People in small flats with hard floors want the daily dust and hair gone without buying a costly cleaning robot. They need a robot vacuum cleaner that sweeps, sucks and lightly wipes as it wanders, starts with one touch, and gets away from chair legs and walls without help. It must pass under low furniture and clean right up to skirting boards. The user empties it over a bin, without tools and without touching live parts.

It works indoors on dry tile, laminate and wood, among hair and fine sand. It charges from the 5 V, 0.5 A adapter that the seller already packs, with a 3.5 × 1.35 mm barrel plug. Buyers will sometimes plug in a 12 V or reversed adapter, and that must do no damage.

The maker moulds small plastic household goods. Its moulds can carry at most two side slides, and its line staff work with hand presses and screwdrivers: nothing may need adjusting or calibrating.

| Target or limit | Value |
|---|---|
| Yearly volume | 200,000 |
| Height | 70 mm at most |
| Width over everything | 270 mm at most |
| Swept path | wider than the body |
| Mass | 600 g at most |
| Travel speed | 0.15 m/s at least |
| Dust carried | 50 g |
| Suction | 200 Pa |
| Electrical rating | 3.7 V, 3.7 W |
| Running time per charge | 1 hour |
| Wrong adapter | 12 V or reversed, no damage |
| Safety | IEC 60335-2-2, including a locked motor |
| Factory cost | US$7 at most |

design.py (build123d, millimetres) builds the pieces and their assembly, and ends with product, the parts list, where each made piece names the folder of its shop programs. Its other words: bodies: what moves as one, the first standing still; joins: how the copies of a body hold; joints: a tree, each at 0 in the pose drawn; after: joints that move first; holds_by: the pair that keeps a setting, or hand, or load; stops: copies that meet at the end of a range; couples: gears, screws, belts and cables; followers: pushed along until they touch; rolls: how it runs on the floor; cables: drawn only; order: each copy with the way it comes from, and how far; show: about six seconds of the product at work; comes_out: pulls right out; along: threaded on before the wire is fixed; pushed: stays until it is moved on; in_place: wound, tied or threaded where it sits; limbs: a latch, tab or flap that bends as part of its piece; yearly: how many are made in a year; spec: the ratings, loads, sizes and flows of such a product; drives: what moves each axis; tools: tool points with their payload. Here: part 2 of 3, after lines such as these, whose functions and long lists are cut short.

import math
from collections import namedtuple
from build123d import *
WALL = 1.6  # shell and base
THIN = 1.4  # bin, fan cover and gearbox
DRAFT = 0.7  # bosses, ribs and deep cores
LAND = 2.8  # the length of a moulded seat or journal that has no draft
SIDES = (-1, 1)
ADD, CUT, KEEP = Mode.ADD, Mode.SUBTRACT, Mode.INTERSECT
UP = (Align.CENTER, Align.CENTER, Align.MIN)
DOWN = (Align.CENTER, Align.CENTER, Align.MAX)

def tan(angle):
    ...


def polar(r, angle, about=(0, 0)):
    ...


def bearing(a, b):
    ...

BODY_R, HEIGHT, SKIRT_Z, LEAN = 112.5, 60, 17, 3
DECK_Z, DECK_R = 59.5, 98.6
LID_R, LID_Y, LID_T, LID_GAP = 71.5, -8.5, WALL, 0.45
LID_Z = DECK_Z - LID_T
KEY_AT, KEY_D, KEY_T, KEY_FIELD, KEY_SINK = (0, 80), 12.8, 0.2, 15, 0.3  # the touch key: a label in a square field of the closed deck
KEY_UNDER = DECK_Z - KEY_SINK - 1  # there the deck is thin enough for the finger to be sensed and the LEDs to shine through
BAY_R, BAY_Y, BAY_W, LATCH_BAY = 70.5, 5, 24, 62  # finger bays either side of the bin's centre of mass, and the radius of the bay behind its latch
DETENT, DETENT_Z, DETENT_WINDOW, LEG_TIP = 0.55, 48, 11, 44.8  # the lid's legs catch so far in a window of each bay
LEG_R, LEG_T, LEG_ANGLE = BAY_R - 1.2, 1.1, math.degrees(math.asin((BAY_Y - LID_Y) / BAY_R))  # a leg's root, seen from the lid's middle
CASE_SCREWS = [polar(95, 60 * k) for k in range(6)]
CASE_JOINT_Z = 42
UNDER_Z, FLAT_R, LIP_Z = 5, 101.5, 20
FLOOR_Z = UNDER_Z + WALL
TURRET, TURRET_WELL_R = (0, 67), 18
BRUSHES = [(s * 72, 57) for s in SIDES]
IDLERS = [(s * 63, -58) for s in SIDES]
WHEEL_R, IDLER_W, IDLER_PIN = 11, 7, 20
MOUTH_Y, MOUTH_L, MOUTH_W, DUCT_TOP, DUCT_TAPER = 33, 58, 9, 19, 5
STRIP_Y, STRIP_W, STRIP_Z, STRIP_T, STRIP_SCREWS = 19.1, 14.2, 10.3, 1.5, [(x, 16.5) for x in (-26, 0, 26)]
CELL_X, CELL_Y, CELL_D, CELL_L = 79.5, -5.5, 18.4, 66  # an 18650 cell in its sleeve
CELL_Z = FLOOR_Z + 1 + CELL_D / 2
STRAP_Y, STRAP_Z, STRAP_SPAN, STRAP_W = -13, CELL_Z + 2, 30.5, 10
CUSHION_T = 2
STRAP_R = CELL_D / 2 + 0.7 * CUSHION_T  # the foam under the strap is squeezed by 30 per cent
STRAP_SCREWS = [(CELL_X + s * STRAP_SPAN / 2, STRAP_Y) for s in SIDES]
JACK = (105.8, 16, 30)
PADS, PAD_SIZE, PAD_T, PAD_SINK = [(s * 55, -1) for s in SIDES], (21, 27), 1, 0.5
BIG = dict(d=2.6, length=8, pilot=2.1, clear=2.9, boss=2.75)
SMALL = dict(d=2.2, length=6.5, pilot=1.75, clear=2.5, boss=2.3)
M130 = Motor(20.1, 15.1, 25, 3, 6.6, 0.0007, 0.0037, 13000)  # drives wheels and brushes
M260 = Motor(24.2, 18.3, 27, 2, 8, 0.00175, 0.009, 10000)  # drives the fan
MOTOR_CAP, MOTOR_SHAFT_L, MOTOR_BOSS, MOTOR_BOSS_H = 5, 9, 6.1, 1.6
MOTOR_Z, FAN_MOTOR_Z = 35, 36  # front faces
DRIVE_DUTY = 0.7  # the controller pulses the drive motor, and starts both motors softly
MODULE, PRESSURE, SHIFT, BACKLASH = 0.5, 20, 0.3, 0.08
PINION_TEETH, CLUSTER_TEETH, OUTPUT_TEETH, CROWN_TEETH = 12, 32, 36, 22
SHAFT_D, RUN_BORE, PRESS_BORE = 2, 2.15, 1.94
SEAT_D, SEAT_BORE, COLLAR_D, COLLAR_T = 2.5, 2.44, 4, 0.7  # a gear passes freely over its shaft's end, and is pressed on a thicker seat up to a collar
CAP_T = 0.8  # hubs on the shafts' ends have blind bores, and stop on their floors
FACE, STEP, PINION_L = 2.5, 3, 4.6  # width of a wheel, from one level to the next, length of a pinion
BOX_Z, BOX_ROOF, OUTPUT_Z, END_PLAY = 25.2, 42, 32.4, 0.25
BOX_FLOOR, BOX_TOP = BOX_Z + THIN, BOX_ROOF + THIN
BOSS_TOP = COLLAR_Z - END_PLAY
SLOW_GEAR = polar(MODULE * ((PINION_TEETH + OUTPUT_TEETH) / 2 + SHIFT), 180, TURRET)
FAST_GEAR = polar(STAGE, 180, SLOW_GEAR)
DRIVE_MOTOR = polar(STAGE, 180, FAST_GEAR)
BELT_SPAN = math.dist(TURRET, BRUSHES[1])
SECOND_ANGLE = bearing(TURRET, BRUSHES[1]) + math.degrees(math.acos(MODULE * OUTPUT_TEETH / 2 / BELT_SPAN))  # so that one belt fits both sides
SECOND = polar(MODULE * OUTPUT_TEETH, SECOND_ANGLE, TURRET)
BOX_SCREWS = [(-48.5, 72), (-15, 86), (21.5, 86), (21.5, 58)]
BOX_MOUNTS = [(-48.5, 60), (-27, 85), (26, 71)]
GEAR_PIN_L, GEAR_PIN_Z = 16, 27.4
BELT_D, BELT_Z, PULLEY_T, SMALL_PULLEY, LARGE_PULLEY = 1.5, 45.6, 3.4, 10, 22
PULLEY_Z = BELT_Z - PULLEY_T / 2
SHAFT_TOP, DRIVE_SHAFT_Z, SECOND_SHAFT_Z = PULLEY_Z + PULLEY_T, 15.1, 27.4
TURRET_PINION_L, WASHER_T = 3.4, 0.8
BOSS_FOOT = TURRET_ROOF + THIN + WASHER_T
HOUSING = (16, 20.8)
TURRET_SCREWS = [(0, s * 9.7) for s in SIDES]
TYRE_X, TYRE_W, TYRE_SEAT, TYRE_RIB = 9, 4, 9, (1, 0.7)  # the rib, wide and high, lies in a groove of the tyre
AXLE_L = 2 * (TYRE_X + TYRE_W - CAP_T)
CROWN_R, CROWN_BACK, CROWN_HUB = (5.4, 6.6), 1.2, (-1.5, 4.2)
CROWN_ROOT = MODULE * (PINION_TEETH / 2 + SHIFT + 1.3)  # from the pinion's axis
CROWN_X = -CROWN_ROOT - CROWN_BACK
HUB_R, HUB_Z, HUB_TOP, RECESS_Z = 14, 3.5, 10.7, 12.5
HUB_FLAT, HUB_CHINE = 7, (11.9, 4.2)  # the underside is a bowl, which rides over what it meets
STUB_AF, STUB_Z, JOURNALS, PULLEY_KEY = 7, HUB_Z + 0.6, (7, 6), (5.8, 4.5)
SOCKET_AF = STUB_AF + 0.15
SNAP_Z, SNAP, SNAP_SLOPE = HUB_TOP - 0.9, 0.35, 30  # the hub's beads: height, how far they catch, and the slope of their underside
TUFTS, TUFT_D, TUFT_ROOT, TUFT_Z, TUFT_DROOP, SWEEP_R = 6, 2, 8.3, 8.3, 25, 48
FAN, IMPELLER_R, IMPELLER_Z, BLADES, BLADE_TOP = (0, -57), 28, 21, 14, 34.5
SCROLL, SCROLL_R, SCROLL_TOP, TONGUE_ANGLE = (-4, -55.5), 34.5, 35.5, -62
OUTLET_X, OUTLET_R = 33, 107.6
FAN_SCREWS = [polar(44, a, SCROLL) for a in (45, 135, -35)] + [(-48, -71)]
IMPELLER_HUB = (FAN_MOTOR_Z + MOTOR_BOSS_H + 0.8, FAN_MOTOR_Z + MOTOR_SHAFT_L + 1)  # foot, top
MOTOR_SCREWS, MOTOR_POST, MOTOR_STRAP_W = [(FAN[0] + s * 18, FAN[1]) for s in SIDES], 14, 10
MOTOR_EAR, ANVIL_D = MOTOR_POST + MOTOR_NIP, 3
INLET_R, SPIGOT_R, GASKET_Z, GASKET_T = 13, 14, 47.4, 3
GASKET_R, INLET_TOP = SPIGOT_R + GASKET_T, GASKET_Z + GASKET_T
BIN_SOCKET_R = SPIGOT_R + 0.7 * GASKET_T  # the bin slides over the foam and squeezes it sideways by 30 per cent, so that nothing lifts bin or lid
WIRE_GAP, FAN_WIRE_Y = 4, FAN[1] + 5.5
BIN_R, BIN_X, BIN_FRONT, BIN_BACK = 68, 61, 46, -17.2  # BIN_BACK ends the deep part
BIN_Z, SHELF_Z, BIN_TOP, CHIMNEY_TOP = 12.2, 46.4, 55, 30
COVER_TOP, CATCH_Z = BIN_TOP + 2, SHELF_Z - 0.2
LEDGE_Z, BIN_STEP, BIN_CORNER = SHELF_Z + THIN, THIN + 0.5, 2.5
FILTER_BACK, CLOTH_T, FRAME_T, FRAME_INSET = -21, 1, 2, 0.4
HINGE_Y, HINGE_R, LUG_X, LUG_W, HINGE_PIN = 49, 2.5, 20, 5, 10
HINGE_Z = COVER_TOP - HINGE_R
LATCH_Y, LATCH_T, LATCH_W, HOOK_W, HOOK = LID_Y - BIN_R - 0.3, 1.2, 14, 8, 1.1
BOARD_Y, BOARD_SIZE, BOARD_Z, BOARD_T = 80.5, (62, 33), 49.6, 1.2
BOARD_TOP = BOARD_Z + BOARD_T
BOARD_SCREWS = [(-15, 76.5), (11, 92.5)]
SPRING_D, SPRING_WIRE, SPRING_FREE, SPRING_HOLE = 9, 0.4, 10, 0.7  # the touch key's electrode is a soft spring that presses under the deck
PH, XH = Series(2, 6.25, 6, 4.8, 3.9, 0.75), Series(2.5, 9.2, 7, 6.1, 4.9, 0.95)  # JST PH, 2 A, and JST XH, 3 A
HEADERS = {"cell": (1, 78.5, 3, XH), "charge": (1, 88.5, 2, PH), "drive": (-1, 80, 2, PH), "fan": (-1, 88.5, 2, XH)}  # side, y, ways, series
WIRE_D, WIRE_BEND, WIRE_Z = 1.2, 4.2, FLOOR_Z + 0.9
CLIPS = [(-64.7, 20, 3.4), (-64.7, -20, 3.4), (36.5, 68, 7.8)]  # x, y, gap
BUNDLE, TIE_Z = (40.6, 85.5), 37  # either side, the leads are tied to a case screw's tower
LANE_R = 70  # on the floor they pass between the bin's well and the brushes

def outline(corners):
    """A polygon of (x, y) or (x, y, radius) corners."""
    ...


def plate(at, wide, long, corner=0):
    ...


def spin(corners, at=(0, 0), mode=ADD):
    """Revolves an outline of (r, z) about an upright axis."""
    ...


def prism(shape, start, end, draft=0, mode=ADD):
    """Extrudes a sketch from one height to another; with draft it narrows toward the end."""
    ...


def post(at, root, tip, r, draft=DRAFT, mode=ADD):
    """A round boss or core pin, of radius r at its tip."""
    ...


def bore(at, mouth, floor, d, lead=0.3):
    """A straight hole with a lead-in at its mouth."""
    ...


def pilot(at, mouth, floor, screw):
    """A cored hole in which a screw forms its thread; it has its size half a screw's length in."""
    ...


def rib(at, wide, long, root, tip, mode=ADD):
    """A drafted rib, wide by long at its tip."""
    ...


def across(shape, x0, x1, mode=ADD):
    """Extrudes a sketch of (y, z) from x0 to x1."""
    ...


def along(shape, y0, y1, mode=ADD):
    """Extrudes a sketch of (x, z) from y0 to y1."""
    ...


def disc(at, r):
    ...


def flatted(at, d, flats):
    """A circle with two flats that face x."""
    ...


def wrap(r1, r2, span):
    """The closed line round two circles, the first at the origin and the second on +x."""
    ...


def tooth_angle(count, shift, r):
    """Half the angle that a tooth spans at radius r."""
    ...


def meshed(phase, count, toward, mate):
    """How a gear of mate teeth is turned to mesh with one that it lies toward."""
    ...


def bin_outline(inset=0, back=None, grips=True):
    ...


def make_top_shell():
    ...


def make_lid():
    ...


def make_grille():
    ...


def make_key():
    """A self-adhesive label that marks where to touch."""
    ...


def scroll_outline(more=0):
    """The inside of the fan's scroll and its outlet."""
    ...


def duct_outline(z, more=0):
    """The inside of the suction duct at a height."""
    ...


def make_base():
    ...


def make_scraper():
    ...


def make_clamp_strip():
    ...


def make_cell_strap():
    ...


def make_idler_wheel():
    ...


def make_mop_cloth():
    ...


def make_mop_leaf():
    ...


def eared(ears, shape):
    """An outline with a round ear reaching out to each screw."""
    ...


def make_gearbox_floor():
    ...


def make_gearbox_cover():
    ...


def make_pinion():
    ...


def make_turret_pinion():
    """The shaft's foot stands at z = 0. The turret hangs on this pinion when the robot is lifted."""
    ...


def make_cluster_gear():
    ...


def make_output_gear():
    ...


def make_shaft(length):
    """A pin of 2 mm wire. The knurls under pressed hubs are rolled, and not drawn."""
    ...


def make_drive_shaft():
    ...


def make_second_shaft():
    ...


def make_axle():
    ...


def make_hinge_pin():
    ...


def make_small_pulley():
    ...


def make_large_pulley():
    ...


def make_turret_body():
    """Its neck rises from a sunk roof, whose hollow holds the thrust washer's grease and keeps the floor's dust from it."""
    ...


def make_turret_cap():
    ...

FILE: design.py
def make_crown_gear():
    """At each radius a tooth is the rack that the pinion rolls on there."""
    def section(r):
        rolling = r * PINION_TEETH / CROWN_TEETH
        slope = math.tan(math.acos(MODULE * PINION_TEETH / 2 * math.cos(math.radians(PRESSURE)) / rolling))
        half = rolling * math.radians(180 / PINION_TEETH - tooth_angle(PINION_TEETH, SHIFT, rolling)) - BACKLASH / 2
        side = [(half + (CROWN_ROOT - high - rolling) * slope, CROWN_BACK + high) for high in (0, 2.1 * MODULE)]
        side[0] = (min(side[0][0], r * tan(180 / CROWN_TEETH) - 0.08), side[0][1])
        return Plane.YZ.offset(r) * outline([*side, *[(-w, z) for w, z in side[::-1]]])

    with BuildPart() as tooth:
        loft([section(r) for r in CROWN_R], ruled=True)
    with BuildPart() as crown:
        back, front = CROWN_HUB  # the back of the hub takes the teeth's thrust
        spin([(0, back), (2.45, back), (2.5, 0), (CROWN_R[1] + 0.1, 0), (CROWN_R[1] + 0.1, CROWN_BACK), (2.5, CROWN_BACK), (2.45, front), (0, front)])
        with PolarLocations(0, CROWN_TEETH):
            add(tooth.part)
        bore((0, 0), front, back, SEAT_BORE)
    return crown.part


def make_drive_wheel():
    """Its hub faces the housing, a little below z = 0; a rib round its rim keeps the tyre from walking either way."""
    hub, wide, crest = HOUSING[0] / 2 + 0.25 - TYRE_X, TYRE_W, TYRE_SEAT + TYRE_RIB[1]
    near, far = ((wide + s * TYRE_RIB[0]) / 2 for s in SIDES)
    with BuildPart() as wheel:
        spin([(0, hub), (2.5, hub), (2.5, 0), (TYRE_SEAT, 0), (TYRE_SEAT, near), (crest, near), (crest, far, 0.3), (TYRE_SEAT, far), (TYRE_SEAT, wide - 0.3), (TYRE_SEAT - 0.3, wide), (TYRE_SEAT - 1.3, wide),
              (TYRE_SEAT - 1.4, 1.4), (2.5, 1.4), (2.4, wide), (0, wide)])
        bore((0, 0), hub, wide - CAP_T, PRESS_BORE)
    return wheel.part


def make_tyre():
    """Moulded 3 per cent under its seat, with a groove for the wheel's rib."""
    inner = 0.97 * TYRE_SEAT
    near, far = ((TYRE_W + s * (TYRE_RIB[0] + 0.1)) / 2 for s in SIDES)
    with BuildPart() as tyre:
        spin([(inner, 0.1), (WHEEL_R, 0.1, 0.6), (WHEEL_R, TYRE_W - 0.1, 0.6), (inner, TYRE_W - 0.1), (inner, far), (inner + TYRE_RIB[1], far), (inner + TYRE_RIB[1], near), (inner, near)])
    return tyre.part


# ---------------------------------------------------------------- side brushes
def hexagon(flats):
    with BuildSketch() as sketch:
        RegularPolygon(flats / 2, 6, major_radius=False)
    return sketch.sketch


def make_brush_spindle():
    low, high = (d / 2 for d in JOURNALS)
    collar, top = RECESS_Z - END_PLAY, PULLEY_Z + PULLEY_T - 0.05
    with BuildPart() as spindle:
        spin([(0, HUB_TOP), (5.5, HUB_TOP), (5.5, collar), (low, collar), (low, collar + LAND), (high, PULLEY_Z - LAND), (high, PULLEY_Z), (0, PULLEY_Z)])
        prism(flatted((0, 0), *PULLEY_KEY), PULLEY_Z, top, DRAFT)
        prism(hexagon(STUB_AF), STUB_Z + 0.6, HUB_TOP)
        prism(hexagon(STUB_AF), STUB_Z + 0.6, STUB_Z, 25)
        neck, ledge = STUB_AF / 2 - SNAP - 0.15, SNAP_Z - 0.25
        spin([(neck, HUB_TOP), (neck, ledge), (neck + 1.2, ledge - 1.2 * tan(SNAP_SLOPE)), (neck + 1.2, HUB_TOP)], mode=CUT)  # the hub's beads drop in here
        pilot((0, 0), top, top - BIG["length"] - 1, BIG)
        post((0, 0), STUB_Z, top - BIG["length"] - 2.4, 1.4, mode=CUT)
    return spindle.part


TUFT_PLACES = [Rot(0, 0, 360 * k / TUFTS) * Pos(TUFT_ROOT, 0, TUFT_Z) * Rot(0, TUFT_DROOP, 0) for k in range(TUFTS)]


def hub_socket():
    """The hexagon from the hub's underside up to the crest of its beads."""
    crest, high = STUB_AF / 2 - SNAP, SNAP_Z - 0.1
    with BuildPart() as socket:
        prism(hexagon(SOCKET_AF + 2 * (SNAP_Z - HUB_Z) * tan(DRAFT)), HUB_Z, SNAP_Z, DRAFT)
        for s in SIDES:
            across(outline([(s * crest, SNAP_Z), (s * crest, high), (s * (crest + 1), high - tan(SNAP_SLOPE)), (s * (crest + 1), SNAP_Z)]), -1.4, 1.4, CUT)
    return socket.part


def make_brush_hub(drilled=True):
    """It pushes onto the spindle's hexagon, where two fingers snap in; a pull takes it off."""
    floor, face, crest = HUB_Z + 1.5, SOCKET_AF / 2, STUB_AF / 2 - SNAP
    finger = [(crest, floor), (crest, SNAP_Z), (face, HUB_TOP - 0.15), (face + 0.7, HUB_TOP - 0.15), (face + 0.9, floor)]
    with BuildPart() as fingers:
        for s in SIDES:
            across(outline([(s * y, z) for y, z in finger]), -2, 2)
        rib((0, 0), 2.5, HUB_R, floor, HUB_TOP, KEEP)
    rim, shoulder = HUB_TOP - 0.6, HUB_CHINE[1] + (HUB_R - HUB_CHINE[0]) / tan(TUFT_DROOP)  # the bowl's side lies square to the tufts
    bowl = [(0, HUB_Z), (HUB_FLAT, HUB_Z), (*HUB_CHINE, 1), (HUB_R, shoulder), (HUB_R, rim)]
    with BuildPart() as lug:
        rib((TUFT_ROOT + 2.6, 0), 8, TUFT_D + 1.8, HUB_Z, rim)
        spin([(0, HUB_Z + 0.7), (HUB_CHINE[0] - 0.5, HUB_CHINE[1] + 0.7), (HUB_R - 0.7, shoulder), (HUB_R - 0.7, rim), (0, rim)], mode=KEEP)
    with BuildPart() as hub:
        spin([*bowl, (HUB_R - 1.35, rim), (HUB_R - 1.4, shoulder + 0.3), (HUB_CHINE[0] - 1, HUB_CHINE[1] + 1.3), (HUB_FLAT, floor), (5.5, floor), (5.4, HUB_TOP), (0, HUB_TOP)])
        with PolarLocations(0, TUFTS):
            add(lug.part)
        prism(hexagon(SOCKET_AF), SNAP_Z, HUB_TOP, mode=CUT)
        prism(hexagon(SOCKET_AF + 0.6), HUB_TOP, HUB_TOP - 0.6, 27, CUT)
        rib((0, 0), 4.6, 11.6, HUB_TOP, floor, CUT)
        add(fingers.part)
        add(hub_socket(), mode=CUT)
        if drilled:
            with Locations(*TUFT_PLACES):
                Cylinder(TUFT_D / 2, HUB_R, rotation=(0, 90, 0), align=UP, mode=CUT)
    return hub.part


def make_tuft():
    """A bunch of nylon bristles, along +x. It fans out beyond the hub, and the floor bends its end level."""
    root, half, level = HUB_R - TUFT_ROOT + 1, 0.5, math.cos(math.radians(TUFT_DROOP))
    knee = (TUFT_Z / level - half) / tan(TUFT_DROOP)
    long = knee + (SWEEP_R - TUFT_ROOT - knee * level) * level
    rise = (long - knee) * tan(TUFT_DROOP)
    with BuildPart() as tuft:
        with BuildSketch(Plane.XY.offset(-1)):
            for k in range(-2, 3):
                add(outline([(root - 1, 0.3 * k - 0.25), (long, 1.3 * k - 0.3), (long, 1.3 * k + 0.3), (root - 1, 0.3 * k + 0.25)]))
        extrude(amount=rise + 2)
        along(outline([(0, -half), (knee, -half, 20), (long, rise - half), (long, rise + half), (knee, half, 20), (0, half)]), -5, 5, KEEP)
        Cylinder(TUFT_D / 2 + 0.05, root, rotation=(0, 90, 0), align=UP)
    return tuft.part


# ---------------------------------------------------------------- fan
def make_impeller():
    """Turns anticlockwise from above; the dome covers the motor."""
    z, (seat, top) = IMPELLER_Z, IMPELLER_HUB
    with BuildSketch() as blade:
        with BuildLine():
            ThreePointArc(polar(18.5, 0), polar(22.5, -14), polar(IMPELLER_R - 1.5, -26))
            offset(amount=0.7)
        make_face()
    with BuildPart() as vane:
        prism(blade.sketch, z + 1.2, BLADE_TOP, 1)
    with BuildPart() as impeller:
        spin([(14.9, z), (IMPELLER_R + 0.05, z), (IMPELLER_R, z + 1.2), (16.1, z + 1.2), (15.6, seat + 0.6, 5), (2.7, seat + 1.2), (2.4, top), (0, top), (0, seat), (2.6, seat), (14.4, seat - 0.6, 3.8)])
        with PolarLocations(0, BLADES):
            add(vane.part)
        bore((0, 0), seat, FAN_MOTOR_Z + MOTOR_SHAFT_L, SHAFT_D - 0.09)
    return impeller.part


def strap_arch(more=0):
    """The inside of the fan motor's strap, seen along y."""
    half, top = M260.flats / 2 + 0.1 + more, FAN_MOTOR_Z + more
    foot = half + (top - MOTOR_EAR) * tan(DRAFT)
    return outline([(-foot, MOTOR_EAR), (foot, MOTOR_EAR), (half, top, 0.8 + more), (-half, top, 0.8 + more)])


def strap_plan():
    return plate((0, 0), math.dist(*MOTOR_SCREWS) + 7, MOTOR_STRAP_W, 3)


def make_motor_strap():
    """It centres the can by its bearing boss, and clamps it down in its nest."""
    with BuildPart() as strap:
        along(strap_arch(THIN), -MOTOR_STRAP_W, MOTOR_STRAP_W)
        prism(plate((0, 0), 2 * IMPELLER_R, 2 * MOTOR_STRAP_W), MOTOR_EAR, MOTOR_EAR + THIN)
        prism(strap_plan(), MOTOR_EAR, FAN_MOTOR_Z + 2 * THIN, 1, KEEP)
        along(strap_arch(), -MOTOR_STRAP_W, MOTOR_STRAP_W, CUT)
        bore((0, 0), FAN_MOTOR_Z, FAN_MOTOR_Z + THIN, MOTOR_BOSS + 0.1)
        bore([(x - FAN[0], 0) for x, _ in MOTOR_SCREWS], MOTOR_EAR, MOTOR_EAR + THIN, SMALL["clear"], 0)
    return strap.part


def make_fan_cover():
    top, inner = SCROLL_TOP + THIN, INLET_TOP - THIN
    with BuildPart() as cover:
        prism(eared(FAN_SCREWS, scroll_outline(WALL)), SCROLL_TOP, top)
        with BuildPart(mode=Mode.PRIVATE) as lip:  # laps inside the scroll's wall
            prism(scroll_outline(-0.2), SCROLL_TOP, SCROLL_TOP - 1.8)
            prism(scroll_outline(-1.2), SCROLL_TOP, SCROLL_TOP - 1.8, mode=CUT)
            prism(plate((0, -125), 200, 70), 0, top, mode=CUT)
        add(lip.part)
        prism(disc((0, 0), OUTLET_R - 0.4), 0, HEIGHT, mode=KEEP)
        rib((SCROLL[0] - SCROLL_R - 0.5, FAN_WIRE_Y), 1.1, WIRE_GAP - 0.3, SCROLL_TOP, FLOOR_Z + 2.2)  # shuts the wires' slot
        spin([(0, top), (22.6, top), (BIN_SOCKET_R - 0.4, GASKET_Z), (SPIGOT_R, GASKET_Z), (SPIGOT_R, INLET_TOP - 0.3), (SPIGOT_R - 0.2, INLET_TOP), (0, INLET_TOP)], FAN)
        spin([(0, SCROLL_TOP), (21.8, SCROLL_TOP), (15, GASKET_Z - 1.6), (INLET_R, GASKET_Z - 1), (INLET_R - 0.05, inner), (0, inner)], FAN, CUT)
        with BuildSketch() as guard:
            Circle(INLET_R - 0.1)
            Circle(3.5, mode=CUT)
            with PolarLocations(0, 3):
                Rectangle(3 * INLET_R, 1.3, mode=CUT)
        prism(Pos(*FAN) * guard.sketch, inner, INLET_TOP, mode=CUT)
        bore(FAN_SCREWS, SCROLL_TOP, top, BIG["clear"], 0)
    return cover.part


def make_fan_gasket():
    """Soft self-adhesive foam round the inlet's spigot, drawn free."""
    with BuildPart() as gasket:
        prism(disc((0, 0), GASKET_R) - disc((0, 0), SPIGOT_R), 0, GASKET_T)
    return gasket.part


# ---------------------------------------------------------------- dust bin
def make_bin():
    with BuildPart() as hollow:
        prism(bin_outline(BIN_STEP + THIN, BIN_BACK + THIN), LEDGE_Z, BIN_Z + THIN, 1)
        fillet(hollow.edges().group_by(Axis.Z)[0], BIN_CORNER - THIN)
    with BuildPart() as tray:
        prism(bin_outline(BIN_STEP, BIN_BACK), SHELF_Z, BIN_Z, 1)
        fillet(tray.edges().group_by(Axis.Z)[0], BIN_CORNER)
        prism(bin_outline(), BIN_TOP, SHELF_Z, 1)
        prism(bin_outline(THIN), BIN_TOP, LEDGE_Z, 1, CUT)
        add(hollow.part, mode=CUT)
        # The chimney's foot is a taper that slips over the base's duct. Above it the chimney is no wider than the duct, and keeps the dirt from falling back.
        lap = DUCT_TOP + 0.4
        for more, low, mode in ((THIN, BIN_Z + THIN, ADD), (0, BIN_Z, CUT)):
            prism(duct_outline(low, THIN + 0.15 + more), low, lap + more, DUCT_TAPER, mode)
            prism(duct_outline(DUCT_TOP, 0.1 + more), lap, CHIMNEY_TOP, DRAFT, mode)
        prism(duct_outline(BIN_Z, THIN + 0.6), BIN_Z, BIN_Z + 0.6, 40, CUT)
        rib((0, FILTER_BACK - 0.8), 2 * BIN_X - 2, 1.1, LEDGE_Z, LEDGE_Z + CLOTH_T + FRAME_T - 0.5)
        # A socket with a lead-in for the fan's gasket, and hollows for the heads of the strip's screws.
        post(FAN, LEDGE_Z, INLET_TOP + 0.2, BIN_SOCKET_R + 1.2, 3)
        spin([(0, SHELF_Z), (GASKET_R + 0.2, SHELF_Z), (BIN_SOCKET_R, GASKET_Z), (BIN_SOCKET_R, INLET_TOP + 0.2), (0, INLET_TOP + 0.2)], FAN, CUT)
        post(STRIP_SCREWS, BIN_Z + THIN, BIN_Z + 2 + THIN, 3.9, 3)
        post(STRIP_SCREWS, BIN_Z, BIN_Z + 2, 2.8, 3, CUT)
        lug = outline([(BIN_FRONT - 1, HINGE_Z - HINGE_R - 0.2), (HINGE_Y, HINGE_Z - HINGE_R), (HINGE_Y, BIN_TOP), (BIN_FRONT - 1, BIN_TOP)]) + disc((HINGE_Y, HINGE_Z), HINGE_R)
        for s in SIDES:
            x = s * (LUG_X + LUG_W / 2)
            across(lug, x - LUG_W / 2, x + LUG_W / 2)
        across(disc((HINGE_Y, HINGE_Z), PRESS_BORE / 2), -BIN_X, BIN_X, CUT)
    return tray.part


def make_bin_cover():
    top, back, catch = COVER_TOP, LATCH_Y - LATCH_T, CATCH_Z
    with BuildPart() as cover:
        prism(bin_outline(), BIN_TOP, top)
        prism(bin_outline(THIN + 0.3) - bin_outline(THIN + 1.3) - plate((0, -5), 2 * BIN_R, 80), BIN_TOP, BIN_TOP - 1.6)  # lips at both ends; the middle is left free to bend
        post([(-40, 0), (40, 0), (0, 28)], BIN_TOP, LEDGE_Z + CLOTH_T + FRAME_T + 0.05, 1)  # pegs hold the filter down
        # The cover swings right round, until it lies against the bin's front wall.
        prism(plate((0, BIN_FRONT + 1), 2 * LUG_X - 0.5, 4), BIN_TOP, top)
        knuckle = outline([(BIN_FRONT - 1, BIN_TOP), (HINGE_Y, BIN_TOP), (HINGE_Y, top), (BIN_FRONT - 1, top)]) + disc((HINGE_Y, HINGE_Z), HINGE_R - 0.05)
        for s in SIDES:
            x = s * (LUG_X - 0.25 - LUG_W / 2)
            across(knuckle, x - LUG_W / 2, x + LUG_W / 2)
            across(disc((HINGE_Y, HINGE_Z), SHAFT_D / 2 + 0.1), x - LUG_W / 2, x + LUG_W / 2, CUT)
        # The latch hooks under the bin's shelf; the window lets the mould form its hook.
        prism(plate((0, back + 2), LATCH_W, 4), BIN_TOP, top)
        prism(plate((0, LATCH_Y - LATCH_T / 2), LATCH_W, LATCH_T), BIN_TOP, catch - 1.6, 0.5)
        across(outline([(back + 0.2, catch), (LATCH_Y + HOOK, catch), (LATCH_Y + HOOK, catch - 0.4), (LATCH_Y - 0.1, catch - 1.6), (back + 0.2, catch - 1.6)]), -HOOK_W / 2, HOOK_W / 2)
        prism(latch_window(), top, catch, DRAFT, CUT)
    return cover.part


def latch_window():
    return plate((0, LATCH_Y + (HOOK + 0.2 - LATCH_T - 0.5) / 2), HOOK_W + 0.4, HOOK + LATCH_T + 0.7)


def filter_outline(inset=0):
    with BuildSketch() as sketch:
        add(bin_outline(THIN + 0.3 + inset))
        add(plate((0, FILTER_BACK + inset + 50), 200, 100), mode=KEEP)
    return sketch.sketch


def make_filter_frame():
    with BuildSketch() as panes:
        add(filter_outline(3.5))
        with Locations((-40, 0), (0, 0), (40, 0)):
            Rectangle(2.4, 200, mode=CUT)
        with Locations((0, 12)):
            Rectangle(200, 2.4, mode=CUT)
    with BuildPart() as frame:
        prism(filter_outline(FRAME_INSET), 0, FRAME_T)
        prism(panes.sketch, 0, FRAME_T, mode=CUT)
        rib((0, 12), 16, 1.3, FRAME_T, FRAME_T + 3.6)  # finger grip
    return frame.part


def make_filter_cloth():
    """Cut 0.3 larger than the bin all round, so that its edge seals."""
    with BuildPart() as cloth:
        prism(filter_outline(-0.5), 0, CLOTH_T)
    return cloth.part


# ---------------------------------------------------------------- electrics
def header_pins(name):
    side, y, ways, series = HEADERS[name]
    return [(side * (BOARD_SIZE[0] / 2 - series.reach), y + side * series.pitch * (k - (ways - 1) / 2)) for k in range(ways)]


def make_board():
    with BuildPart() as board:
        prism(plate((0, BOARD_Y), *BOARD_SIZE, 2), 0, BOARD_T)
        bore(BOARD_SCREWS, 0, BOARD_T, SMALL["clear"], 0)
        for name, (*_, series) in HEADERS.items():
            bore(header_pins(name), 0, BOARD_T, series.hole, 0)
        bore(KEY_AT, 0, BOARD_T, SPRING_HOLE, 0)
    return board.part


# ---------------------------------------------------------------- bought parts
def make_screw(d, length, **_):
    r, high = 0.95 * d, 0.83 * d
    with BuildPart() as screw:
        spin([(0, -length), (0.1 * d, -length), (d / 2, 0.8 * d - length), (d / 2, 0), (r, 0), (r, 0.55 * high, 0.4), (0.64 * d, high), (0, high)])
        with BuildSketch(Plane.XY.offset(high)):
            Rectangle(d, 0.22 * d)
            Rectangle(0.22 * d, d)
        extrude(amount=-0.6 * high, mode=CUT)
    return screw.part


def make_washer(inner, outer, thick):
    with BuildPart() as washer:
        prism(disc((0, 0), outer / 2) - disc((0, 0), inner / 2), 0, thick)
    return washer.part


def make_motor_can(motor):
    """Front face at z = 0, flats toward y."""
    with BuildPart() as can:
        prism(Rot(0, 0, 90) * flatted((0, 0), motor.d, motor.flats), MOTOR_CAP - motor.long, 0)
        fillet(can.faces().sort_by(Axis.Z)[-1].edges(), 0.9)
        prism(Rot(0, 0, 90) * flatted((0, 0), motor.d - 1, motor.flats - 1), -motor.long, MOTOR_CAP - motor.long)
        prism(disc((0, 0), MOTOR_BOSS / 2), -motor.long - motor.tabs / 2, MOTOR_BOSS_H)
        bore((0, 0), MOTOR_BOSS_H, -MOTOR_BOSS_H - 1, SHAFT_D + 0.04, 0)
        for s in SIDES:
            prism(plate((s * motor.tab_x, 0), 0.4, 2), -motor.long - motor.tabs, -motor.long)
    return can.part


def make_motor_shaft():
    with BuildPart() as shaft:
        prism(disc((0, 0), SHAFT_D / 2), -MOTOR_BOSS_H - 0.9, MOTOR_SHAFT_L)
        chamfer(shaft.edges().group_by(Axis.Z)[-1], 0.2)
    return shaft.part


def make_belt():
    middle = wrap(SMALL_PULLEY / 2, LARGE_PULLEY / 2, BELT_SPAN)
    with BuildPart() as belt:
        with BuildSketch(Plane(origin=middle @ 0, z_dir=middle % 0)):
            Circle(BELT_D / 2)
        sweep(path=middle)
    return belt.part


def make_cable_tie():
    """Round a tower at the origin and a bundle of leads on +x."""
    tower, bundle, span = 4.38, 2.15, math.dist(CASE_SCREWS[1], BUNDLE)
    with BuildPart() as tie:
        prism(Face(wrap(tower + 1, bundle + 1, span)), 0, 2.5)
        prism(plate((-tower - 2, 0), 3.6, 5, 0.5), -1.1, 3.6)
        prism(Face(wrap(tower, bundle, span)), 0, 2.5, mode=CUT)
    return tie.part


def make_cushion():
    """Foam tape in the strap's arch, about the cell's axis; drawn free."""
    with BuildPart() as cushion:
        along(disc((0, 0), STRAP_R) - disc((0, 0), STRAP_R - CUSHION_T), -4.5, 4.5)
        along(outline([(0, 0), polar(2 * STRAP_R, 40), polar(2 * STRAP_R, 140)]), -5, 5, KEEP)
    return cushion.part


def make_cell():
    with BuildPart() as cell:
        along(disc((0, 0), CELL_D / 2), -CELL_L / 2, CELL_L / 2)
        fillet(cell.edges().filter_by(GeomType.CIRCLE), 0.8)
    return cell.part


def make_jack_body():
    """Panel front at z = 0; the plug enters from +z."""
    with BuildPart() as body:
        Cylinder(4, 12, align=DOWN)
        Box(8, 7.3, 24, mode=KEEP)
        Cylinder(5.1, 1.5, align=UP)
        chamfer(body.edges().group_by(Axis.Z)[-1], 0.5)
        bore((0, 0), 1.5, -7.5, 3.9, 0)
    return body.part


def make_jack_contacts():
    with BuildPart() as metal:
        prism(disc((0, 0), 0.65), -7.5, 0.5)
        for y in (-2.6, 0, 2.6):
            prism(plate((0, y), 1.6, 0.3), -17, -12)
    return metal.part


def make_jack_nut():
    with BuildPart() as nut:
        prism(Rot(0, 0, 30) * hexagon(10) - disc((0, 0), 4.02), -4, -2)
    return nut.part


def make_touch_spring():
    with BuildPart() as spring:
        prism(disc((0, 0), SPRING_D / 2) - disc((0, 0), SPRING_D / 2 - SPRING_WIRE), 0, KEY_UNDER - BOARD_TOP)
        prism(plate((SPRING_D / 4 - SPRING_WIRE / 4, 0), SPRING_D / 2 - SPRING_WIRE / 2, SPRING_WIRE), 0, SPRING_WIRE)
        prism(disc((0, 0), SPRING_WIRE / 2 + 0.05), -BOARD_T - 1, SPRING_WIRE)
    return spring.part


def make_header(ways, series):
    """Pins at x = 0, mouth toward +x, with the slot for the plug's key on top."""
    wide, mouth, back = series.pitch * (ways - 1) + series.ends, series.reach, series.reach - series.deep
    with BuildPart() as header:
        prism(plate((mouth - series.deep / 2, 0), series.deep, wide), 0, series.high)
        prism(plate((mouth - 2.4, 0), 4.8, wide - 1.1), 0.6, series.high - 0.7, mode=CUT)
        prism(plate((mouth - 2, 0), 4, 1.2), 1, series.high, mode=CUT)
        for k in range(ways):
            y = series.pitch * (k - (ways - 1) / 2)
            prism(plate((0, y), 0.5, 0.5), -3.4, 2.6)
            prism(plate((back / 2 + 0.1, y), back + 0.2, 0.5), 2.1, 2.6)
    return header.part


def make_plug(ways, series):
    wide, mouth = series.pitch * (ways - 1) + series.ends - 0.1, series.reach
    with BuildPart() as plug:
        prism(plate((mouth - 2.35, 0), 4.7, wide - 1.04), 0.62, series.high - 0.72)
        prism(plate((mouth + 1, 0), 2, wide), 0.2, series.high - 0.1)
        prism(plate((mouth - 1.9, 0), 3.8, 1), 1, series.high - 0.1)
    return plug.part


def make_pad():
    with BuildPart() as pad:
        prism(plate((0, 0), *PAD_SIZE, 1), 0, PAD_T)
    return pad.part


def upright(at, z, turn=0):
    return Location((*at, z), (0, 0, turn))


def inverted(at, z):
    return Location((*at, z), (180, 0, 0))


def level(x, y, z, way=1):
    """Turns a piece's z toward +x or -x."""
    return Location((x, y, z), (0, 90 * way, 0))


def header_place(name):
    side, y, _, series = HEADERS[name]
    return upright((side * (BOARD_SIZE[0] / 2 - series.reach), y), BOARD_TOP, 90 - 90 * side)


SLOW_PHASE = meshed(0, OUTPUT_TEETH, 180, PINION_TEETH)
FAST_PHASE = meshed(SLOW_PHASE, CLUSTER_TEETH, 180, PINION_TEETH)
MOTOR_PHASE = meshed(FAST_PHASE, CLUSTER_TEETH, 180, PINION_TEETH)
SECOND_PHASE = meshed(0, OUTPUT_TEETH, SECOND_ANGLE, OUTPUT_TEETH)
BRUSH_PHASES = (33, 10)

if __name__ == "__main__":
    big, small = make_screw(**BIG), make_screw(**SMALL)
    rotor, pinion, cluster, output = make_motor_shaft(), make_pinion(), make_cluster_gear(), make_output_gear()
    small_pulley, large_pulley, belt, spindle, hub, tuft = make_small_pulley(), make_large_pulley(), make_belt(), make_brush_spindle(), make_brush_hub(), make_tuft()
    wheel, tyre, idler, pad, washer = make_drive_wheel(), make_tyre(), make_idler_wheel(), make_pad(), make_washer(2.7, 8, 0.8)
    gear_pin, idler_pin, hinge_pin = make_shaft(GEAR_PIN_L), make_shaft(IDLER_PIN), make_hinge_pin()
    header, plug, tie = make_header(2, PH), make_plug(2, PH), make_cable_tie()
    brushes = [upright(at, 0, turn) for at, turn in zip(BRUSHES, BRUSH_PHASES)]
    assembly = Compound(children=[
        Location() * make_base(),  # Base-1
        Location() * make_top_shell(),  # Top shell-1
        Location() * make_lid(),  # Lid-1
        Location() * make_grille(),  # Grille-1
        upright(KEY_AT, DECK_Z - KEY_SINK) * make_key(),  # Key-1
        Location() * make_scraper(),  # Scraper-1
        Location() * make_clamp_strip(),  # Clamp strip-1
        *[level(*at, WHEEL_R) * idler for at in IDLERS],  # Idler wheel
        *[level(x - IDLER_PIN / 2, y, WHEEL_R) * idler_pin for x, y in IDLERS],  # Idler pin
        Location() * make_gearbox_floor(),  # Gearbox floor-1
        Location() * make_gearbox_cover(),  # Gearbox cover-1
        upright(DRIVE_MOTOR, MOTOR_Z, 90) * make_motor_can(M130),  # Drive motor-1
        upright(DRIVE_MOTOR, MOTOR_Z) * rotor,  # Drive motor shaft-1
        upright(DRIVE_MOTOR, OUTPUT_Z + 2 * STEP - 1.6, MOTOR_PHASE) * pinion,  # Pinion-1
        upright(TURRET, DRIVE_SHAFT_Z, 180 / PINION_TEETH) * make_turret_pinion(),  # Turret pinion-1
        upright(FAST_GEAR, OUTPUT_Z + STEP, FAST_PHASE) * cluster,  # Cluster gear-1
        upright(SLOW_GEAR, OUTPUT_Z, SLOW_PHASE) * cluster,  # Cluster gear-2
        *[upright(at, GEAR_PIN_Z) * gear_pin for at in (FAST_GEAR, SLOW_GEAR)],  # Gear pin
        upright(TURRET, OUTPUT_Z) * output,  # Output gear-1
        upright(SECOND, OUTPUT_Z, SECOND_PHASE) * output,  # Output gear-2
        upright(TURRET, DRIVE_SHAFT_Z) * make_drive_shaft(),  # Drive shaft-1
        upright(SECOND, SECOND_SHAFT_Z) * make_second_shaft(),  # Second shaft-1
        upright(TURRET, 0) * make_turret_body(),  # Turret body-1
        upright(TURRET, 0) * make_turret_cap(),  # Turret cap-1
        upright(TURRET, BOSS_FOOT - WASHER_T) * make_washer(4.3, 9, WASHER_T),  # Thrust washer-1
        level(AXLE_L / 2, TURRET[1], WHEEL_R, -1) * make_axle(),  # Axle-1
        level(CROWN_X, TURRET[1], WHEEL_R) * make_crown_gear(),  # Crown gear-1
        *[level(s * TYRE_X, TURRET[1], WHEEL_R, s) * wheel for s in SIDES],  # Drive wheel
        *[level(s * TYRE_X, TURRET[1], WHEEL_R, s) * tyre for s in SIDES],  # Tyre
        *[upright(at, PULLEY_Z) * small_pulley for at in (TURRET, SECOND)],  # Small pulley

        *[place * Pos(0, 0, PULLEY_Z) * large_pulley for place in brushes],  # Large pulley
        *[upright(a, BELT_Z, bearing(a, b)) * belt for a, b in zip((TURRET, SECOND), BRUSHES)],  # Belt
        *[place * spindle for place in brushes],  # Brush spindle
        *[upright(at, PULLEY_Z + PULLEY_T) * washer for at in BRUSHES],  # Pulley washer
        *[place * hub for place in brushes],  # Brush hub
        *[place * seat * tuft for place in brushes for seat in TUFT_PLACES],  # Bristle tuft
        upright(FAN, FAN_MOTOR_Z, 90) * make_motor_can(M260),  # Fan motor-1
        upright(FAN, FAN_MOTOR_Z) * rotor,  # Fan motor shaft-1
        upright(FAN, 0) * make_motor_strap(),  # Motor strap-1
        upright(FAN, 0) * make_impeller(),  # Impeller-1
        Location() * make_fan_cover(),  # Fan cover-1
        upright(FAN, GASKET_Z) * make_fan_gasket(),  # Fan gasket-1
        Location() * make_bin(),  # Bin-1
        Location() * make_bin_cover(),  # Bin cover-1
        *[level(s * (LUG_X + LUG_W), HINGE_Y, HINGE_Z, -s) * hinge_pin for s in SIDES],  # Hinge pin
        Pos(0, 0, LEDGE_Z) * make_filter_cloth(),  # Filter cloth-1
        Pos(0, 0, LEDGE_Z + CLOTH_T) * make_filter_frame(),  # Filter frame-1
        Pos(CELL_X, CELL_Y, CELL_Z) * make_cell(),  # Cell-1
        Pos(CELL_X, STRAP_Y) * make_cell_strap(),  # Cell strap-1
        Pos(CELL_X, STRAP_Y, CELL_Z) * make_cushion(),  # Cell cushion-1
        level(*JACK) * make_jack_body(),  # Charging socket-1
        level(*JACK) * make_jack_contacts(),  # Socket contacts-1
        level(*JACK) * make_jack_nut(),  # Socket nut-1
        Pos(0, 0, BOARD_Z) * make_board(),  # Board-1
        upright(KEY_AT, BOARD_TOP) * make_touch_spring(),  # Touch spring-1
        header_place("cell") * make_header(3, XH),  # Cell header-1
        header_place("cell") * make_plug(3, XH),  # Cell plug-1
        header_place("fan") * make_header(2, XH),  # Fan header-1
        header_place("fan") * make_plug(2, XH),  # Fan plug-1
        *[header_place(name) * header for name in ("charge", "drive")],  # Header
        *[header_place(name) * plug for name in ("charge", "drive")],  # Plug
        *[upright(at, TIE_Z, bearing(at, (s * BUNDLE[0], BUNDLE[1]))) * tie for s, at in zip(SIDES, (CASE_SCREWS[2], CASE_SCREWS[1]))],  # Cable tie
        *[upright(at, UNDER_Z + PAD_SINK - PAD_T) * pad for at in PADS],  # Hook pad
        *[upright(at, UNDER_Z + PAD_SINK - 2 * PAD_T) * pad for at in PADS],  # Loop pad
        Location() * make_mop_leaf(),  # Mop leaf-1
        Location() * make_mop_cloth(),  # Mop cloth-1
        *[inverted(at, CASE_JOINT_Z - WALL) * big for at in CASE_SCREWS],  # Case screw
        *[upright(at, BOX_FLOOR + THIN) * big for at in BOX_SCREWS],  # Gearbox screw
        *[upright(at, BOX_FLOOR) * big for at in BOX_MOUNTS],  # Mounting screw
        *[upright(at, SCROLL_TOP + THIN) * big for at in FAN_SCREWS],  # Fan screw
        *[upright(at, STRAP_Z + WALL) * big for at in STRAP_SCREWS],  # Strap screw
        *[upright(at, PULLEY_Z + PULLEY_T + 0.8) * big for at in BRUSHES],  # Pulley screw
        *[upright(at, STRIP_Z + STRIP_T) * small for at in STRIP_SCREWS],  # Strip screw
        *[upright(at, MOTOR_EAR + THIN) * small for at in MOTOR_SCREWS],  # Motor screw
        *[upright(at, BOARD_TOP) * small for at in BOARD_SCREWS],  # Board screw
        *[inverted((TURRET[0] + x, TURRET[1] + y), WHEEL_R - 2.5) * small for x, y in TURRET_SCREWS],  # Turret screw
    ])


# ---------------------------------------------------------------- product
def made(name, material, finish, **more):
    return {name: {"folder": name.lower().replace(" ", "_"), "material": material, "finish": finish, **more}}


def bought(names, what, material, finish, grams, **more):
    return {name: {"bought": what, "material": material, "finish": finish, "grams": grams, **more} for name in names.split(", ")}


def copies(name, count):
    return [f"{name}-{k + 1}" for k in range(count)]


def hinge(name, at, z, on="base", axis=(0, 0, 1), **more):
    return {"name": name, "type": "hinge", "on": on, "moves": name, "at": [*at, z], "axis": list(axis), **more}


def drive(joint, name, motor, ratio=1, efficiency=1, duty=1):
    """A motor's torques behind its gearing, and its speed at rated torque."""
    return {"joint": joint, "by": [f"{name}-1", f"{name} shaft-1"], "rated": round(motor.rated * ratio * efficiency, 5), "peak": round(motor.stall * duty * ratio * efficiency, 5),
            "speed": round(6 * motor.rpm * (duty - motor.rated / motor.stall) / ratio)}


def put(names, way=None, travel=40):
    names = [names] if isinstance(names, str) else names
    return {"put": names, "from": list(way), "travel": travel} if way else {"put": names}


def wire(colour, *corners):
    """A lead along straight runs, with a bend of WIRE_BEND at each corner."""
    points = [Vector(c) for c in corners]
    ways = [(b - a).normalized() for a, b in zip(points, points[1:])]
    through = [(points[0], ways[0])]
    for point, before, after in zip(points[1:], ways, ways[1:]):
        lead = WIRE_BEND * tan(before.get_angle(after) / 2)
        through += [(point - before * lead, before), (point + after * lead, after)]
    through.append((points[-1], ways[-1]))
    return {"d": WIRE_D, "finish": f"{colour} rubber", "through": [["base", [round(v, 2) for v in p], [round(v, 3) for v in way]] for p, way in through]}


def from_plug(name, pin, slot, lane):
    """Out of a plug, down ahead of the belt through its slot in the tied bundle, and onto the base's floor at x = lane."""
    side, at, z = HEADERS[name][0], header_pins(name)[pin][1], BOARD_TOP + HEADERS[name][3].high / 2
    edge, x, y = side * (BOARD_SIZE[0] / 2 + 2), side * (BUNDLE[0] + slot[0]), BUNDLE[1] + slot[1]
    return [(edge, at, z), (edge + side * 3.2, at, z), (x, y, z - 9), (x, y, TIE_Z - 4), (lane, y, WIRE_Z + 8), (lane, y, WIRE_Z)]


def drive_leads():
    x, y = DRIVE_MOTOR
    return [wire("black", *from_plug("drive", 0, (-1.4, -0.5), x), (x, y + M130.tab_x + 0.2, WIRE_Z)),
            wire("red", *from_plug("drive", 1, (0, -0.5), -38.9), (-38.9, y - M130.tab_x, WIRE_Z), (x - 1, y - M130.tab_x, WIRE_Z))]


def past_well(lane, x=None, y=None):
    """A point, given by its x or its y, on one of five slanting lanes between the bin's well and a brush."""
    nx, ny = polar(1, bearing((0, LID_Y), BRUSHES[1]))
    reach = LANE_R + 1.4 * lane + ny * LID_Y
    return (x, (reach - nx * abs(x)) / ny, WIRE_Z) if y is None else ((reach - ny * y) / nx, y, WIRE_Z)


def fan_lead(colour, pin):
    s, x = SIDES[pin], -40.5 - 1.4 * (1 - pin)
    side, turn, y = CLIPS[0][0] + 0.7 * s, -47 + 0.7 * s, FAN_WIRE_Y + 0.7 * s
    terminal = [(FAN[0] - 5, y, WIRE_Z), (FAN[0], FAN[1] + M260.tab_x - 0.2, WIRE_Z)] if pin else [(FAN[0] - 5.5, y, WIRE_Z), (FAN[0] - 5.5, FAN[1] - M260.tab_x + 0.2, WIRE_Z), (FAN[0], FAN[1] - M260.tab_x + 0.2, WIRE_Z)]
    return wire(colour, *from_plug("fan", pin, (-0.7 * s, 0.8), x), past_well(2 - pin, x), past_well(2 - pin, side), (side, -26 + 0.3 * s, WIRE_Z), (turn, -43 + 0.3 * s, WIRE_Z), (turn, y, WIRE_Z), *terminal)


def cell_lead(colour, pin):
    out = 1 - pin
    x, y, end = 37.9 + 1.4 * out, 33.9 + 1.4 * out, CELL_X + 3 * out
    return wire(colour, *from_plug("cell", pin, (1.4 * out, -0.5), x), past_well(3 + out, x), past_well(3 + out, y=y), (end - 7, y + 1, CELL_Z), (end, y + 1, CELL_Z), (end, CELL_Y + CELL_L / 2, CELL_Z))


def charge_lead(colour, pin):
    x, y, tag = 33.7 + 1.4 * pin, 29.6 + 1.4 * pin, JACK[1] + 2.6 * pin
    return wire(colour, *from_plug("charge", pin, (0.7 * SIDES[pin], 0.8), x), past_well(pin, x), past_well(pin, y=y), (68 + 2 * pin, y, WIRE_Z), (68 + 2 * pin, y, JACK[2]), (72, tag, JACK[2]), (JACK[0] - 17, tag, JACK[2]))


ABOVE, BELOW, RIGHT, LEFT = (0, 0, 1), (0, 0, -1), (1, 0, 0), (-1, 0, 0)
WHITE, BLACK, NATURAL = "white plastic", "black plastic", "#eeeadc plastic"
ACETAL = "acetal (POM)"
DRIVE_UNIT, FAN_UNIT = (f"small brushed DC motor {size}, 3.7 V, {motor.rpm} rpm, knurled shaft" for size, motor in ((130, M130), (260, M260)))
SHAFT_RATIO = (CLUSTER_TEETH / PINION_TEETH) ** 2 * OUTPUT_TEETH / PINION_TEETH
EFFICIENCY = 0.7  # of the gear train
BIN_FOOT = (BIN_Z + BIN_CORNER - HINGE_Z, BIN_FRONT - BIN_STEP - (SHELF_Z - BIN_Z - BIN_CORNER) * tan(1) - BIN_CORNER - HINGE_Y)  # z, y from the hinge
COVER_OPEN = 360 + bearing((0, 0), BIN_FOOT) + math.degrees(math.acos((HINGE_R + BIN_CORNER) / math.hypot(*BIN_FOOT)))
LATCH_OPEN, LID_OFF, BIN_OUT = 7.5, 160, 140  # degrees; how far a hand lifts the lid and the bin
LEG_ROOT = polar(LEG_R - LEG_T / 2, LEG_ANGLE, (0, LID_Y))
DETENTS = {"left detent": 4.2, "right detent": 4.2}
TUFT_COPIES = [copies("Bristle tuft", 2 * TUFTS)[k * TUFTS:(k + 1) * TUFTS] for k in (0, 1)]

product = {
    "name": "Robot vacuum cleaner",
    "yearly": 200000,
    "pieces": {
        **made("Top shell", "ABS", WHITE), **made("Lid", "ABS", WHITE), **made("Grille", "ABS", BLACK), **made("Key", "PET", BLACK),
        **made("Base", "ABS", BLACK), **made("Scraper", "TPE", "grey rubber"), **made("Clamp strip", "ABS", BLACK), **made("Cell strap", "ABS", BLACK), **made("Idler wheel", "PP", BLACK),
        **made("Gearbox floor", ACETAL, BLACK), **made("Gearbox cover", ACETAL, BLACK), **made("Pinion", ACETAL, NATURAL), **made("Turret pinion", ACETAL, NATURAL),
        **made("Cluster gear", ACETAL, NATURAL), **made("Output gear", ACETAL, NATURAL),
        **made("Drive shaft", "cold-heading steel C10C", "nickel"), **made("Second shaft", "cold-heading steel C10C", "nickel"), **made("Axle", "cold-heading steel C10C", "nickel"),
        **made("Turret body", "PA6", "grey plastic"), **made("Turret cap", ACETAL, "grey plastic"), **made("Crown gear", ACETAL, NATURAL),
        **made("Drive wheel", ACETAL, NATURAL), **made("Tyre", "rubber NR", "grey rubber"),
        **made("Small pulley", ACETAL, NATURAL), **made("Large pulley", ACETAL, NATURAL), **made("Brush spindle", ACETAL, NATURAL), **made("Brush hub", "PP", BLACK),
        **made("Impeller", "PP", "#d8d8e0 plastic"), **made("Motor strap", "ABS", BLACK), **made("Fan cover", "ABS", BLACK), **made("Fan gasket", "foam", "dark grey foam"),
        **made("Bin", "PP", BLACK), **made("Bin cover", "PP", BLACK), **made("Filter frame", "ABS", BLACK), **made("Filter cloth", "felt", "white felt"),
        **made("Hinge pin", "stainless steel 304", "stainless steel"), **made("Board", "FR4", "green"),
        **made("Mop leaf", "PET", "clear", flexible=True),
        **made("Mop cloth", "felt", "white felt"),  # a microfibre pad
        **bought("Drive motor", DRIVE_UNIT, "steel", "zinc steel", 16.6), **bought("Drive motor shaft", DRIVE_UNIT, "steel", "steel", 0.27),
        **bought("Fan motor", FAN_UNIT, "steel", "zinc steel", 27.7), **bought("Fan motor shaft", FAN_UNIT, "steel", "steel", 0.27),
        **bought("Belt", "round rubber drive belt 1.5 mm, endless, 180 long", "rubber NBR", "black rubber", 0.4, flexible=True),  # stretched 9 per cent
        **bought("Bristle tuft", "tuft of nylon bristles 0.15 mm, 2 x 42", "PA6", BLACK, 0.1, flexible=True),
        **bought("Cell", "lithium-ion cell 18650, 3.7 V 1200 mAh, sleeved, with PTC strap, leads and 10k thermistor", "steel", "#8f6bb8 plastic", 34),
        **bought("Cell cushion", "self-adhesive foam tape 2 x 9, 18 long", "foam", "dark grey foam", 0.03),
        **bought("Cable tie", "cable tie 2.5 x 100, nylon, 80 N", "pa66", NATURAL, 0.3, flexible=True),
        **bought("Charging socket", "DC barrel socket, panel 3.5 x 1.35, M8, 12 V 1 A", "pa6, glass-filled", BLACK, 0.79, threads=[{"male": True, "d": 8, "pitch": 0.75, "from": [0, 0, -12], "to": [0, 0, 0]}]),
        **bought("Socket contacts", "DC barrel socket, panel 3.5 x 1.35, M8, 12 V 1 A", "brass, nickel-plated", "nickel", 0.18),
        **bought("Socket nut", "DC barrel socket, panel 3.5 x 1.35, M8, 12 V 1 A", "brass, nickel-plated", "nickel", 0.62, threads=[{"male": False, "d": 8, "pitch": 0.75, "from": [0, 0, -3.9], "to": [0, 0, -2.1]}]),
        **bought("Touch spring", f"touch key spring {SPRING_WIRE} x {SPRING_D}, free length {SPRING_FREE}, nickel-plated, with solder tail", "spring steel", "nickel", 0.12),
        **bought("Header, Plug", "JST PH connector pair, 2 ways, side entry, 2 A", "pa6", NATURAL, 0.12),
        **bought("Fan header, Fan plug", "JST XH connector pair, 2 ways, side entry, 3 A", "pa6", NATURAL, 0.22),
        **bought("Cell header, Cell plug", "JST XH connector pair, 3 ways, side entry, 3 A", "pa6", NATURAL, 0.3),
        **bought("Hook pad, Loop pad", "hook-and-loop pad pair 21 x 27, hook side self-adhesive", "nylon fabric", "white fabric", 0.2),
        **bought("Pulley washer", "flat washer 2.7 x 8 x 0.8, zinc steel, DIN 9021", "steel", "zinc steel", 0.28),
        "Thrust washer": {"bought": "ISO7089 M4"}, "Gear pin": {"bought": f"ISO2338 2x{GEAR_PIN_L}"}, "Idler pin": {"bought": f"ISO2338 2x{IDLER_PIN}"},
        **{f"{name} screw": {"bought": "TAPPING 2.6x8"} for name in ("Case", "Gearbox", "Mounting", "Fan", "Strap", "Pulley")},
        **{f"{name} screw": {"bought": "TAPPING 2.2x6.5"} for name in ("Strip", "Motor", "Board", "Turret")},
    },
    "bodies": {
        "base": ["Base-1", "Top shell-1"],
        "turret": ["Turret body-1", "Turret cap-1", "Thrust washer-1", *copies("Turret screw", 2)],
        "axle": ["Axle-1", "Crown gear-1", *copies("Drive wheel", 2), *copies("Tyre", 2)],
        "drive shaft": ["Drive shaft-1", "Turret pinion-1", "Output gear-1", "Small pulley-1"],
        "second shaft": ["Second shaft-1", "Output gear-2", "Small pulley-2"],
        "slow gear": ["Cluster gear-2"],
        "fast gear": ["Cluster gear-1"],
        "drive rotor": ["Drive motor shaft-1", "Pinion-1"],
        **{f"{side} brush": [*(f"{name}-{k + 1}" for name in ("Brush spindle", "Large pulley", "Pulley washer", "Pulley screw", "Brush hub")), *TUFT_COPIES[k]] for k, side in enumerate(("left", "right"))},
        "left idler": ["Idler wheel-1"],
        "right idler": ["Idler wheel-2"],
        "impeller": ["Impeller-1", "Fan motor shaft-1"],
        "lid": ["Lid-1"],
        "bin": ["Bin-1", "Filter cloth-1", "Filter frame-1", *copies("Hinge pin", 2)],
        "bin cover": ["Bin cover-1"],
    },
    "joins": [
        ["Key-1", "Top shell-1", "glue"], ["Mop leaf-1", "Mop cloth-1", "sew"], ["Cell cushion-1", "Cell strap-1", "glue"],
        ["Pinion-1", "Drive motor shaft-1", "press"], ["Impeller-1", "Fan motor shaft-1", "press"], ["Motor strap-1", "Fan motor-1", "clamp"], ["Fan gasket-1", "Fan cover-1", "glue"],
        *[[name, "Drive shaft-1", "press"] for name in ("Turret pinion-1", "Output gear-1", "Small pulley-1")],
        *[[name, "Second shaft-1", "press"] for name in ("Output gear-2", "Small pulley-2")],
        *[[name, "Axle-1", "press"] for name in ("Crown gear-1", "Drive wheel-1", "Drive wheel-2")],
        *[[f"{a}-{k}", b.format(k), how] for k in (1, 2) for a, b, how in (
            ("Tyre", "Drive wheel-{}", "press"), ("Gear pin", "Gearbox floor-1", "press"), ("Idler pin", "Base-1", "snap"), ("Hinge pin", "Bin-1", "press"),
            ("Brush hub", "Brush spindle-{}", "snap"), ("Cable tie", "Base-1", "tie"), ("Hook pad", "Base-1", "glue"), ("Loop pad", "Mop leaf-1", "sew"))],
        *[[name, f"Brush hub-{k + 1}", "press"] for k in (0, 1) for name in TUFT_COPIES[k]],  # each tuft is driven in with a wire anchor that bites into the hole's wall
        ["Filter cloth-1", "Filter frame-1", "glue"], ["Filter cloth-1", "Bin-1", "press"],
        *[[name, "Board-1", "solder"] for name in ("Touch spring-1", "Cell header-1", "Fan header-1", *copies("Header", 2))],
    ],
    "joints": [
        # All bearings are greased plain bores.
        hinge("turret", TURRET, (BOSS_FOOT + BOSS_TOP) / 2),
        hinge("axle", TURRET, WHEEL_R, "turret", LEFT),
        hinge("drive shaft", TURRET, OUTPUT_Z), hinge("second shaft", SECOND, OUTPUT_Z),
        hinge("slow gear", SLOW_GEAR, OUTPUT_Z + STEP), hinge("fast gear", FAST_GEAR, OUTPUT_Z + 2 * STEP), hinge("drive rotor", DRIVE_MOTOR, MOTOR_Z),
        hinge("left brush", BRUSHES[0], 25), hinge("right brush", BRUSHES[1], 25),
        hinge("left idler", IDLERS[0], WHEEL_R, axis=LEFT), hinge("right idler", IDLERS[1], WHEEL_R, axis=LEFT),
        hinge("impeller", FAN, FAN_MOTOR_Z),
        # A hand moves these three; shut, the lid is held by its detents, the bin by its weight and the gasket's grip, and the cover by its latch
        {"name": "lid", "type": "slide", "on": "base", "moves": "lid", "at": [0, LID_Y, LID_Z], "axis": ABOVE, "range": [0, LID_OFF], "comes_out": True, "after": DETENTS, "holds_by": "hand"},
        {"name": "bin", "type": "slide", "on": "base", "moves": "bin", "at": [0, MOUTH_Y, DUCT_TOP], "axis": ABOVE, "range": [0, BIN_OUT], "comes_out": True, "after": {**DETENTS, "lid": LID_OFF}, "holds_by": "hand"},
        hinge("bin cover", (0, HINGE_Y), HINGE_Z, "bin", LEFT, range=[0, round(COVER_OPEN, 1)], after={**DETENTS, "lid": LID_OFF, "bin": BIN_OUT, "latch": LATCH_OPEN}, holds_by="hand"),
    ],
    "limbs": [{"name": "latch", "of": "Bin cover-1", "box": [[-LATCH_W, LATCH_Y - 2, SHELF_Z - 3], [LATCH_W, LATCH_Y + HOOK + 0.1, BIN_TOP - 0.1]], "at": [0, LATCH_Y - LATCH_T / 2, BIN_TOP], "axis": LEFT, "range": [0, LATCH_OPEN]},
              *[{"name": name, "of": "Lid-1", "box": [[min(s * (LID_R - 9), s * LID_R), BAY_Y - BAY_W / 2, LEG_TIP - 1], [max(s * (LID_R - 9), s * LID_R), BAY_Y + BAY_W / 2, LID_Z - 0.1]],
                 "at": [s * LEG_ROOT[0], LEG_ROOT[1], LID_Z], "axis": [*polar(1, 90 + s * LEG_ANGLE + 90 * (1 - s)), 0], "range": [0, angle]} for s, (name, angle) in zip(SIDES, DETENTS.items())]],
    "stops": [{"joint": "bin cover", "at": 0, "between": ["Bin cover-1", "Bin-1"]}, {"joint": "bin cover", "at": round(COVER_OPEN, 1), "between": ["Bin cover-1", "Bin-1"]}],
    "couples": [
        {"follows": "slow gear", "drive": "drive shaft", "ratio": -OUTPUT_TEETH / PINION_TEETH, "between": ["Cluster gear-2", "Output gear-1"]},
        {"follows": "fast gear", "drive": "slow gear", "ratio": -CLUSTER_TEETH / PINION_TEETH, "between": ["Cluster gear-1", "Cluster gear-2"]},
        {"follows": "drive rotor", "drive": "fast gear", "ratio": -CLUSTER_TEETH / PINION_TEETH, "between": ["Pinion-1", "Cluster gear-1"]},
        {"follows": "second shaft", "drive": "drive shaft", "ratio": -1, "between": ["Output gear-2", "Output gear-1"]},
        {"follows": "left brush", "drive": "drive shaft", "between": ["Large pulley-1", "Small pulley-1"], "belt": "Belt-1"},
        {"follows": "right brush", "drive": "second shaft", "between": ["Large pulley-2", "Small pulley-2"], "belt": "Belt-2"},
    ],
    # Pinion and crown are in constant mesh, 12 to 22, and share the shaft's turn between axle and turret as a differential does: the turret swings when the wheels are held up
    "followers": [{"joint": "axle", "between": ["Crown gear-1", "Turret pinion-1"], "pushed": True}],
    "rolls": {"along": [0, 1, 0], "wheels": [["axle", "Tyre-1", "Tyre-2"], ["left idler", "Idler wheel-1"], ["right idler", "Idler wheel-2"]], "driven_by": "axle"},
    "drives": [
        # This one drive turns the wheels, the turret and both brushes
        drive("drive shaft", "Drive motor", M130, SHAFT_RATIO, EFFICIENCY, DRIVE_DUTY),
        drive("impeller", "Fan motor", M260),
    ],
    "tools": [{"on": "Bin-1", "at": [0, 10, BIN_Z + THIN], "payload_kg": 0.05}],
    # Rails: 5 V, 0.5 A from the charging socket (Plug-1) to the TP4056 charger, through fuse F3, a diode against reversed adapters and MOSFET Q5, which opens above 5.8 V and stands 20 V.
    # 3.7 V, 1 A running, from the cell (Cell plug-1, 3 A, 24 AWG) through the DW01A protection; with both motors stalled a full cell gives 2.7 A.
    # Drive motor: MOSFET Q3, shunt R14 and Plug-2 (2 A); 0.45 A running, 1.3 A stalled at most. Fan motor: Q4, R15 and Fan plug-1 (3 A); 0.7 A running, 1.9 A stalled at most.
    # The controller reads both shunts, and stops both motors when either has taken 80 per cent of its stall current at the cell's voltage, the drive for 2 s or the fan for 0.3 s; F1 and F2 open on a shorted lead.
    # The cell's thermistor reaches the charger by the white lead. The touch key's spring sits on the board, and a touch stops both motors. There is no brake, encoder or other sensor.
    "cables": [*drive_leads(), fan_lead("yellow", 0), fan_lead("green", 1), cell_lead("red", 0), cell_lead("black", 1), cell_lead("white", 2), charge_lead("blue", 0), charge_lead("black", 1)],
    "order": [
        {"group": "axle", "steps": [put("Axle-1"), put("Crown gear-1", LEFT), put("Drive wheel-1", LEFT), put("Drive wheel-2", RIGHT), put("Tyre-1", LEFT), put("Tyre-2", RIGHT)]},
        {"group": "drive shaft", "steps": [put("Drive shaft-1"), put("Output gear-1", ABOVE)]},
        {"group": "turret", "steps": [put("Turret body-1"), put("Thrust washer-1", ABOVE)]},
        {"group": "second shaft", "steps": [put("Second shaft-1"), put("Output gear-2", ABOVE)]},
        {"group": "drive motor", "steps": [put(["Drive motor-1", "Drive motor shaft-1"]), put("Pinion-1", ABOVE)]},
        # The turret's pinion is pressed on against an anvil at the shaft's top; the turret stays open for an anvil under that pinion until the pulleys are on.
        {"group": "gearbox", "steps": [put("Gearbox floor-1"), put(copies("Gear pin", 2), ABOVE), put("@turret", BELOW), put("@drive shaft", ABOVE), put("Turret pinion-1", BELOW), put("@second shaft", ABOVE),
                                       put("@drive motor", ABOVE), put("Cluster gear-2", ABOVE), put("Cluster gear-1", ABOVE), put("Gearbox cover-1", ABOVE), put(copies("Gearbox screw", 4), ABOVE),
                                       put(copies("Small pulley", 2), ABOVE), put("@axle", BELOW), put("Turret cap-1", BELOW), put(copies("Turret screw", 2), BELOW)]},
        {"group": "board", "steps": [put("Board-1"), put("Touch spring-1", ABOVE), put(["Cell header-1", "Fan header-1", *copies("Header", 2)], ABOVE)]},
        {"group": "filter", "steps": [put("Filter frame-1"), put("Filter cloth-1", BELOW)]},
        {"group": "bin", "steps": [put("Bin-1"), put("@filter", ABOVE), put("Bin cover-1", ABOVE), put("Hinge pin-1", LEFT, 12), put("Hinge pin-2", RIGHT, 12)]},
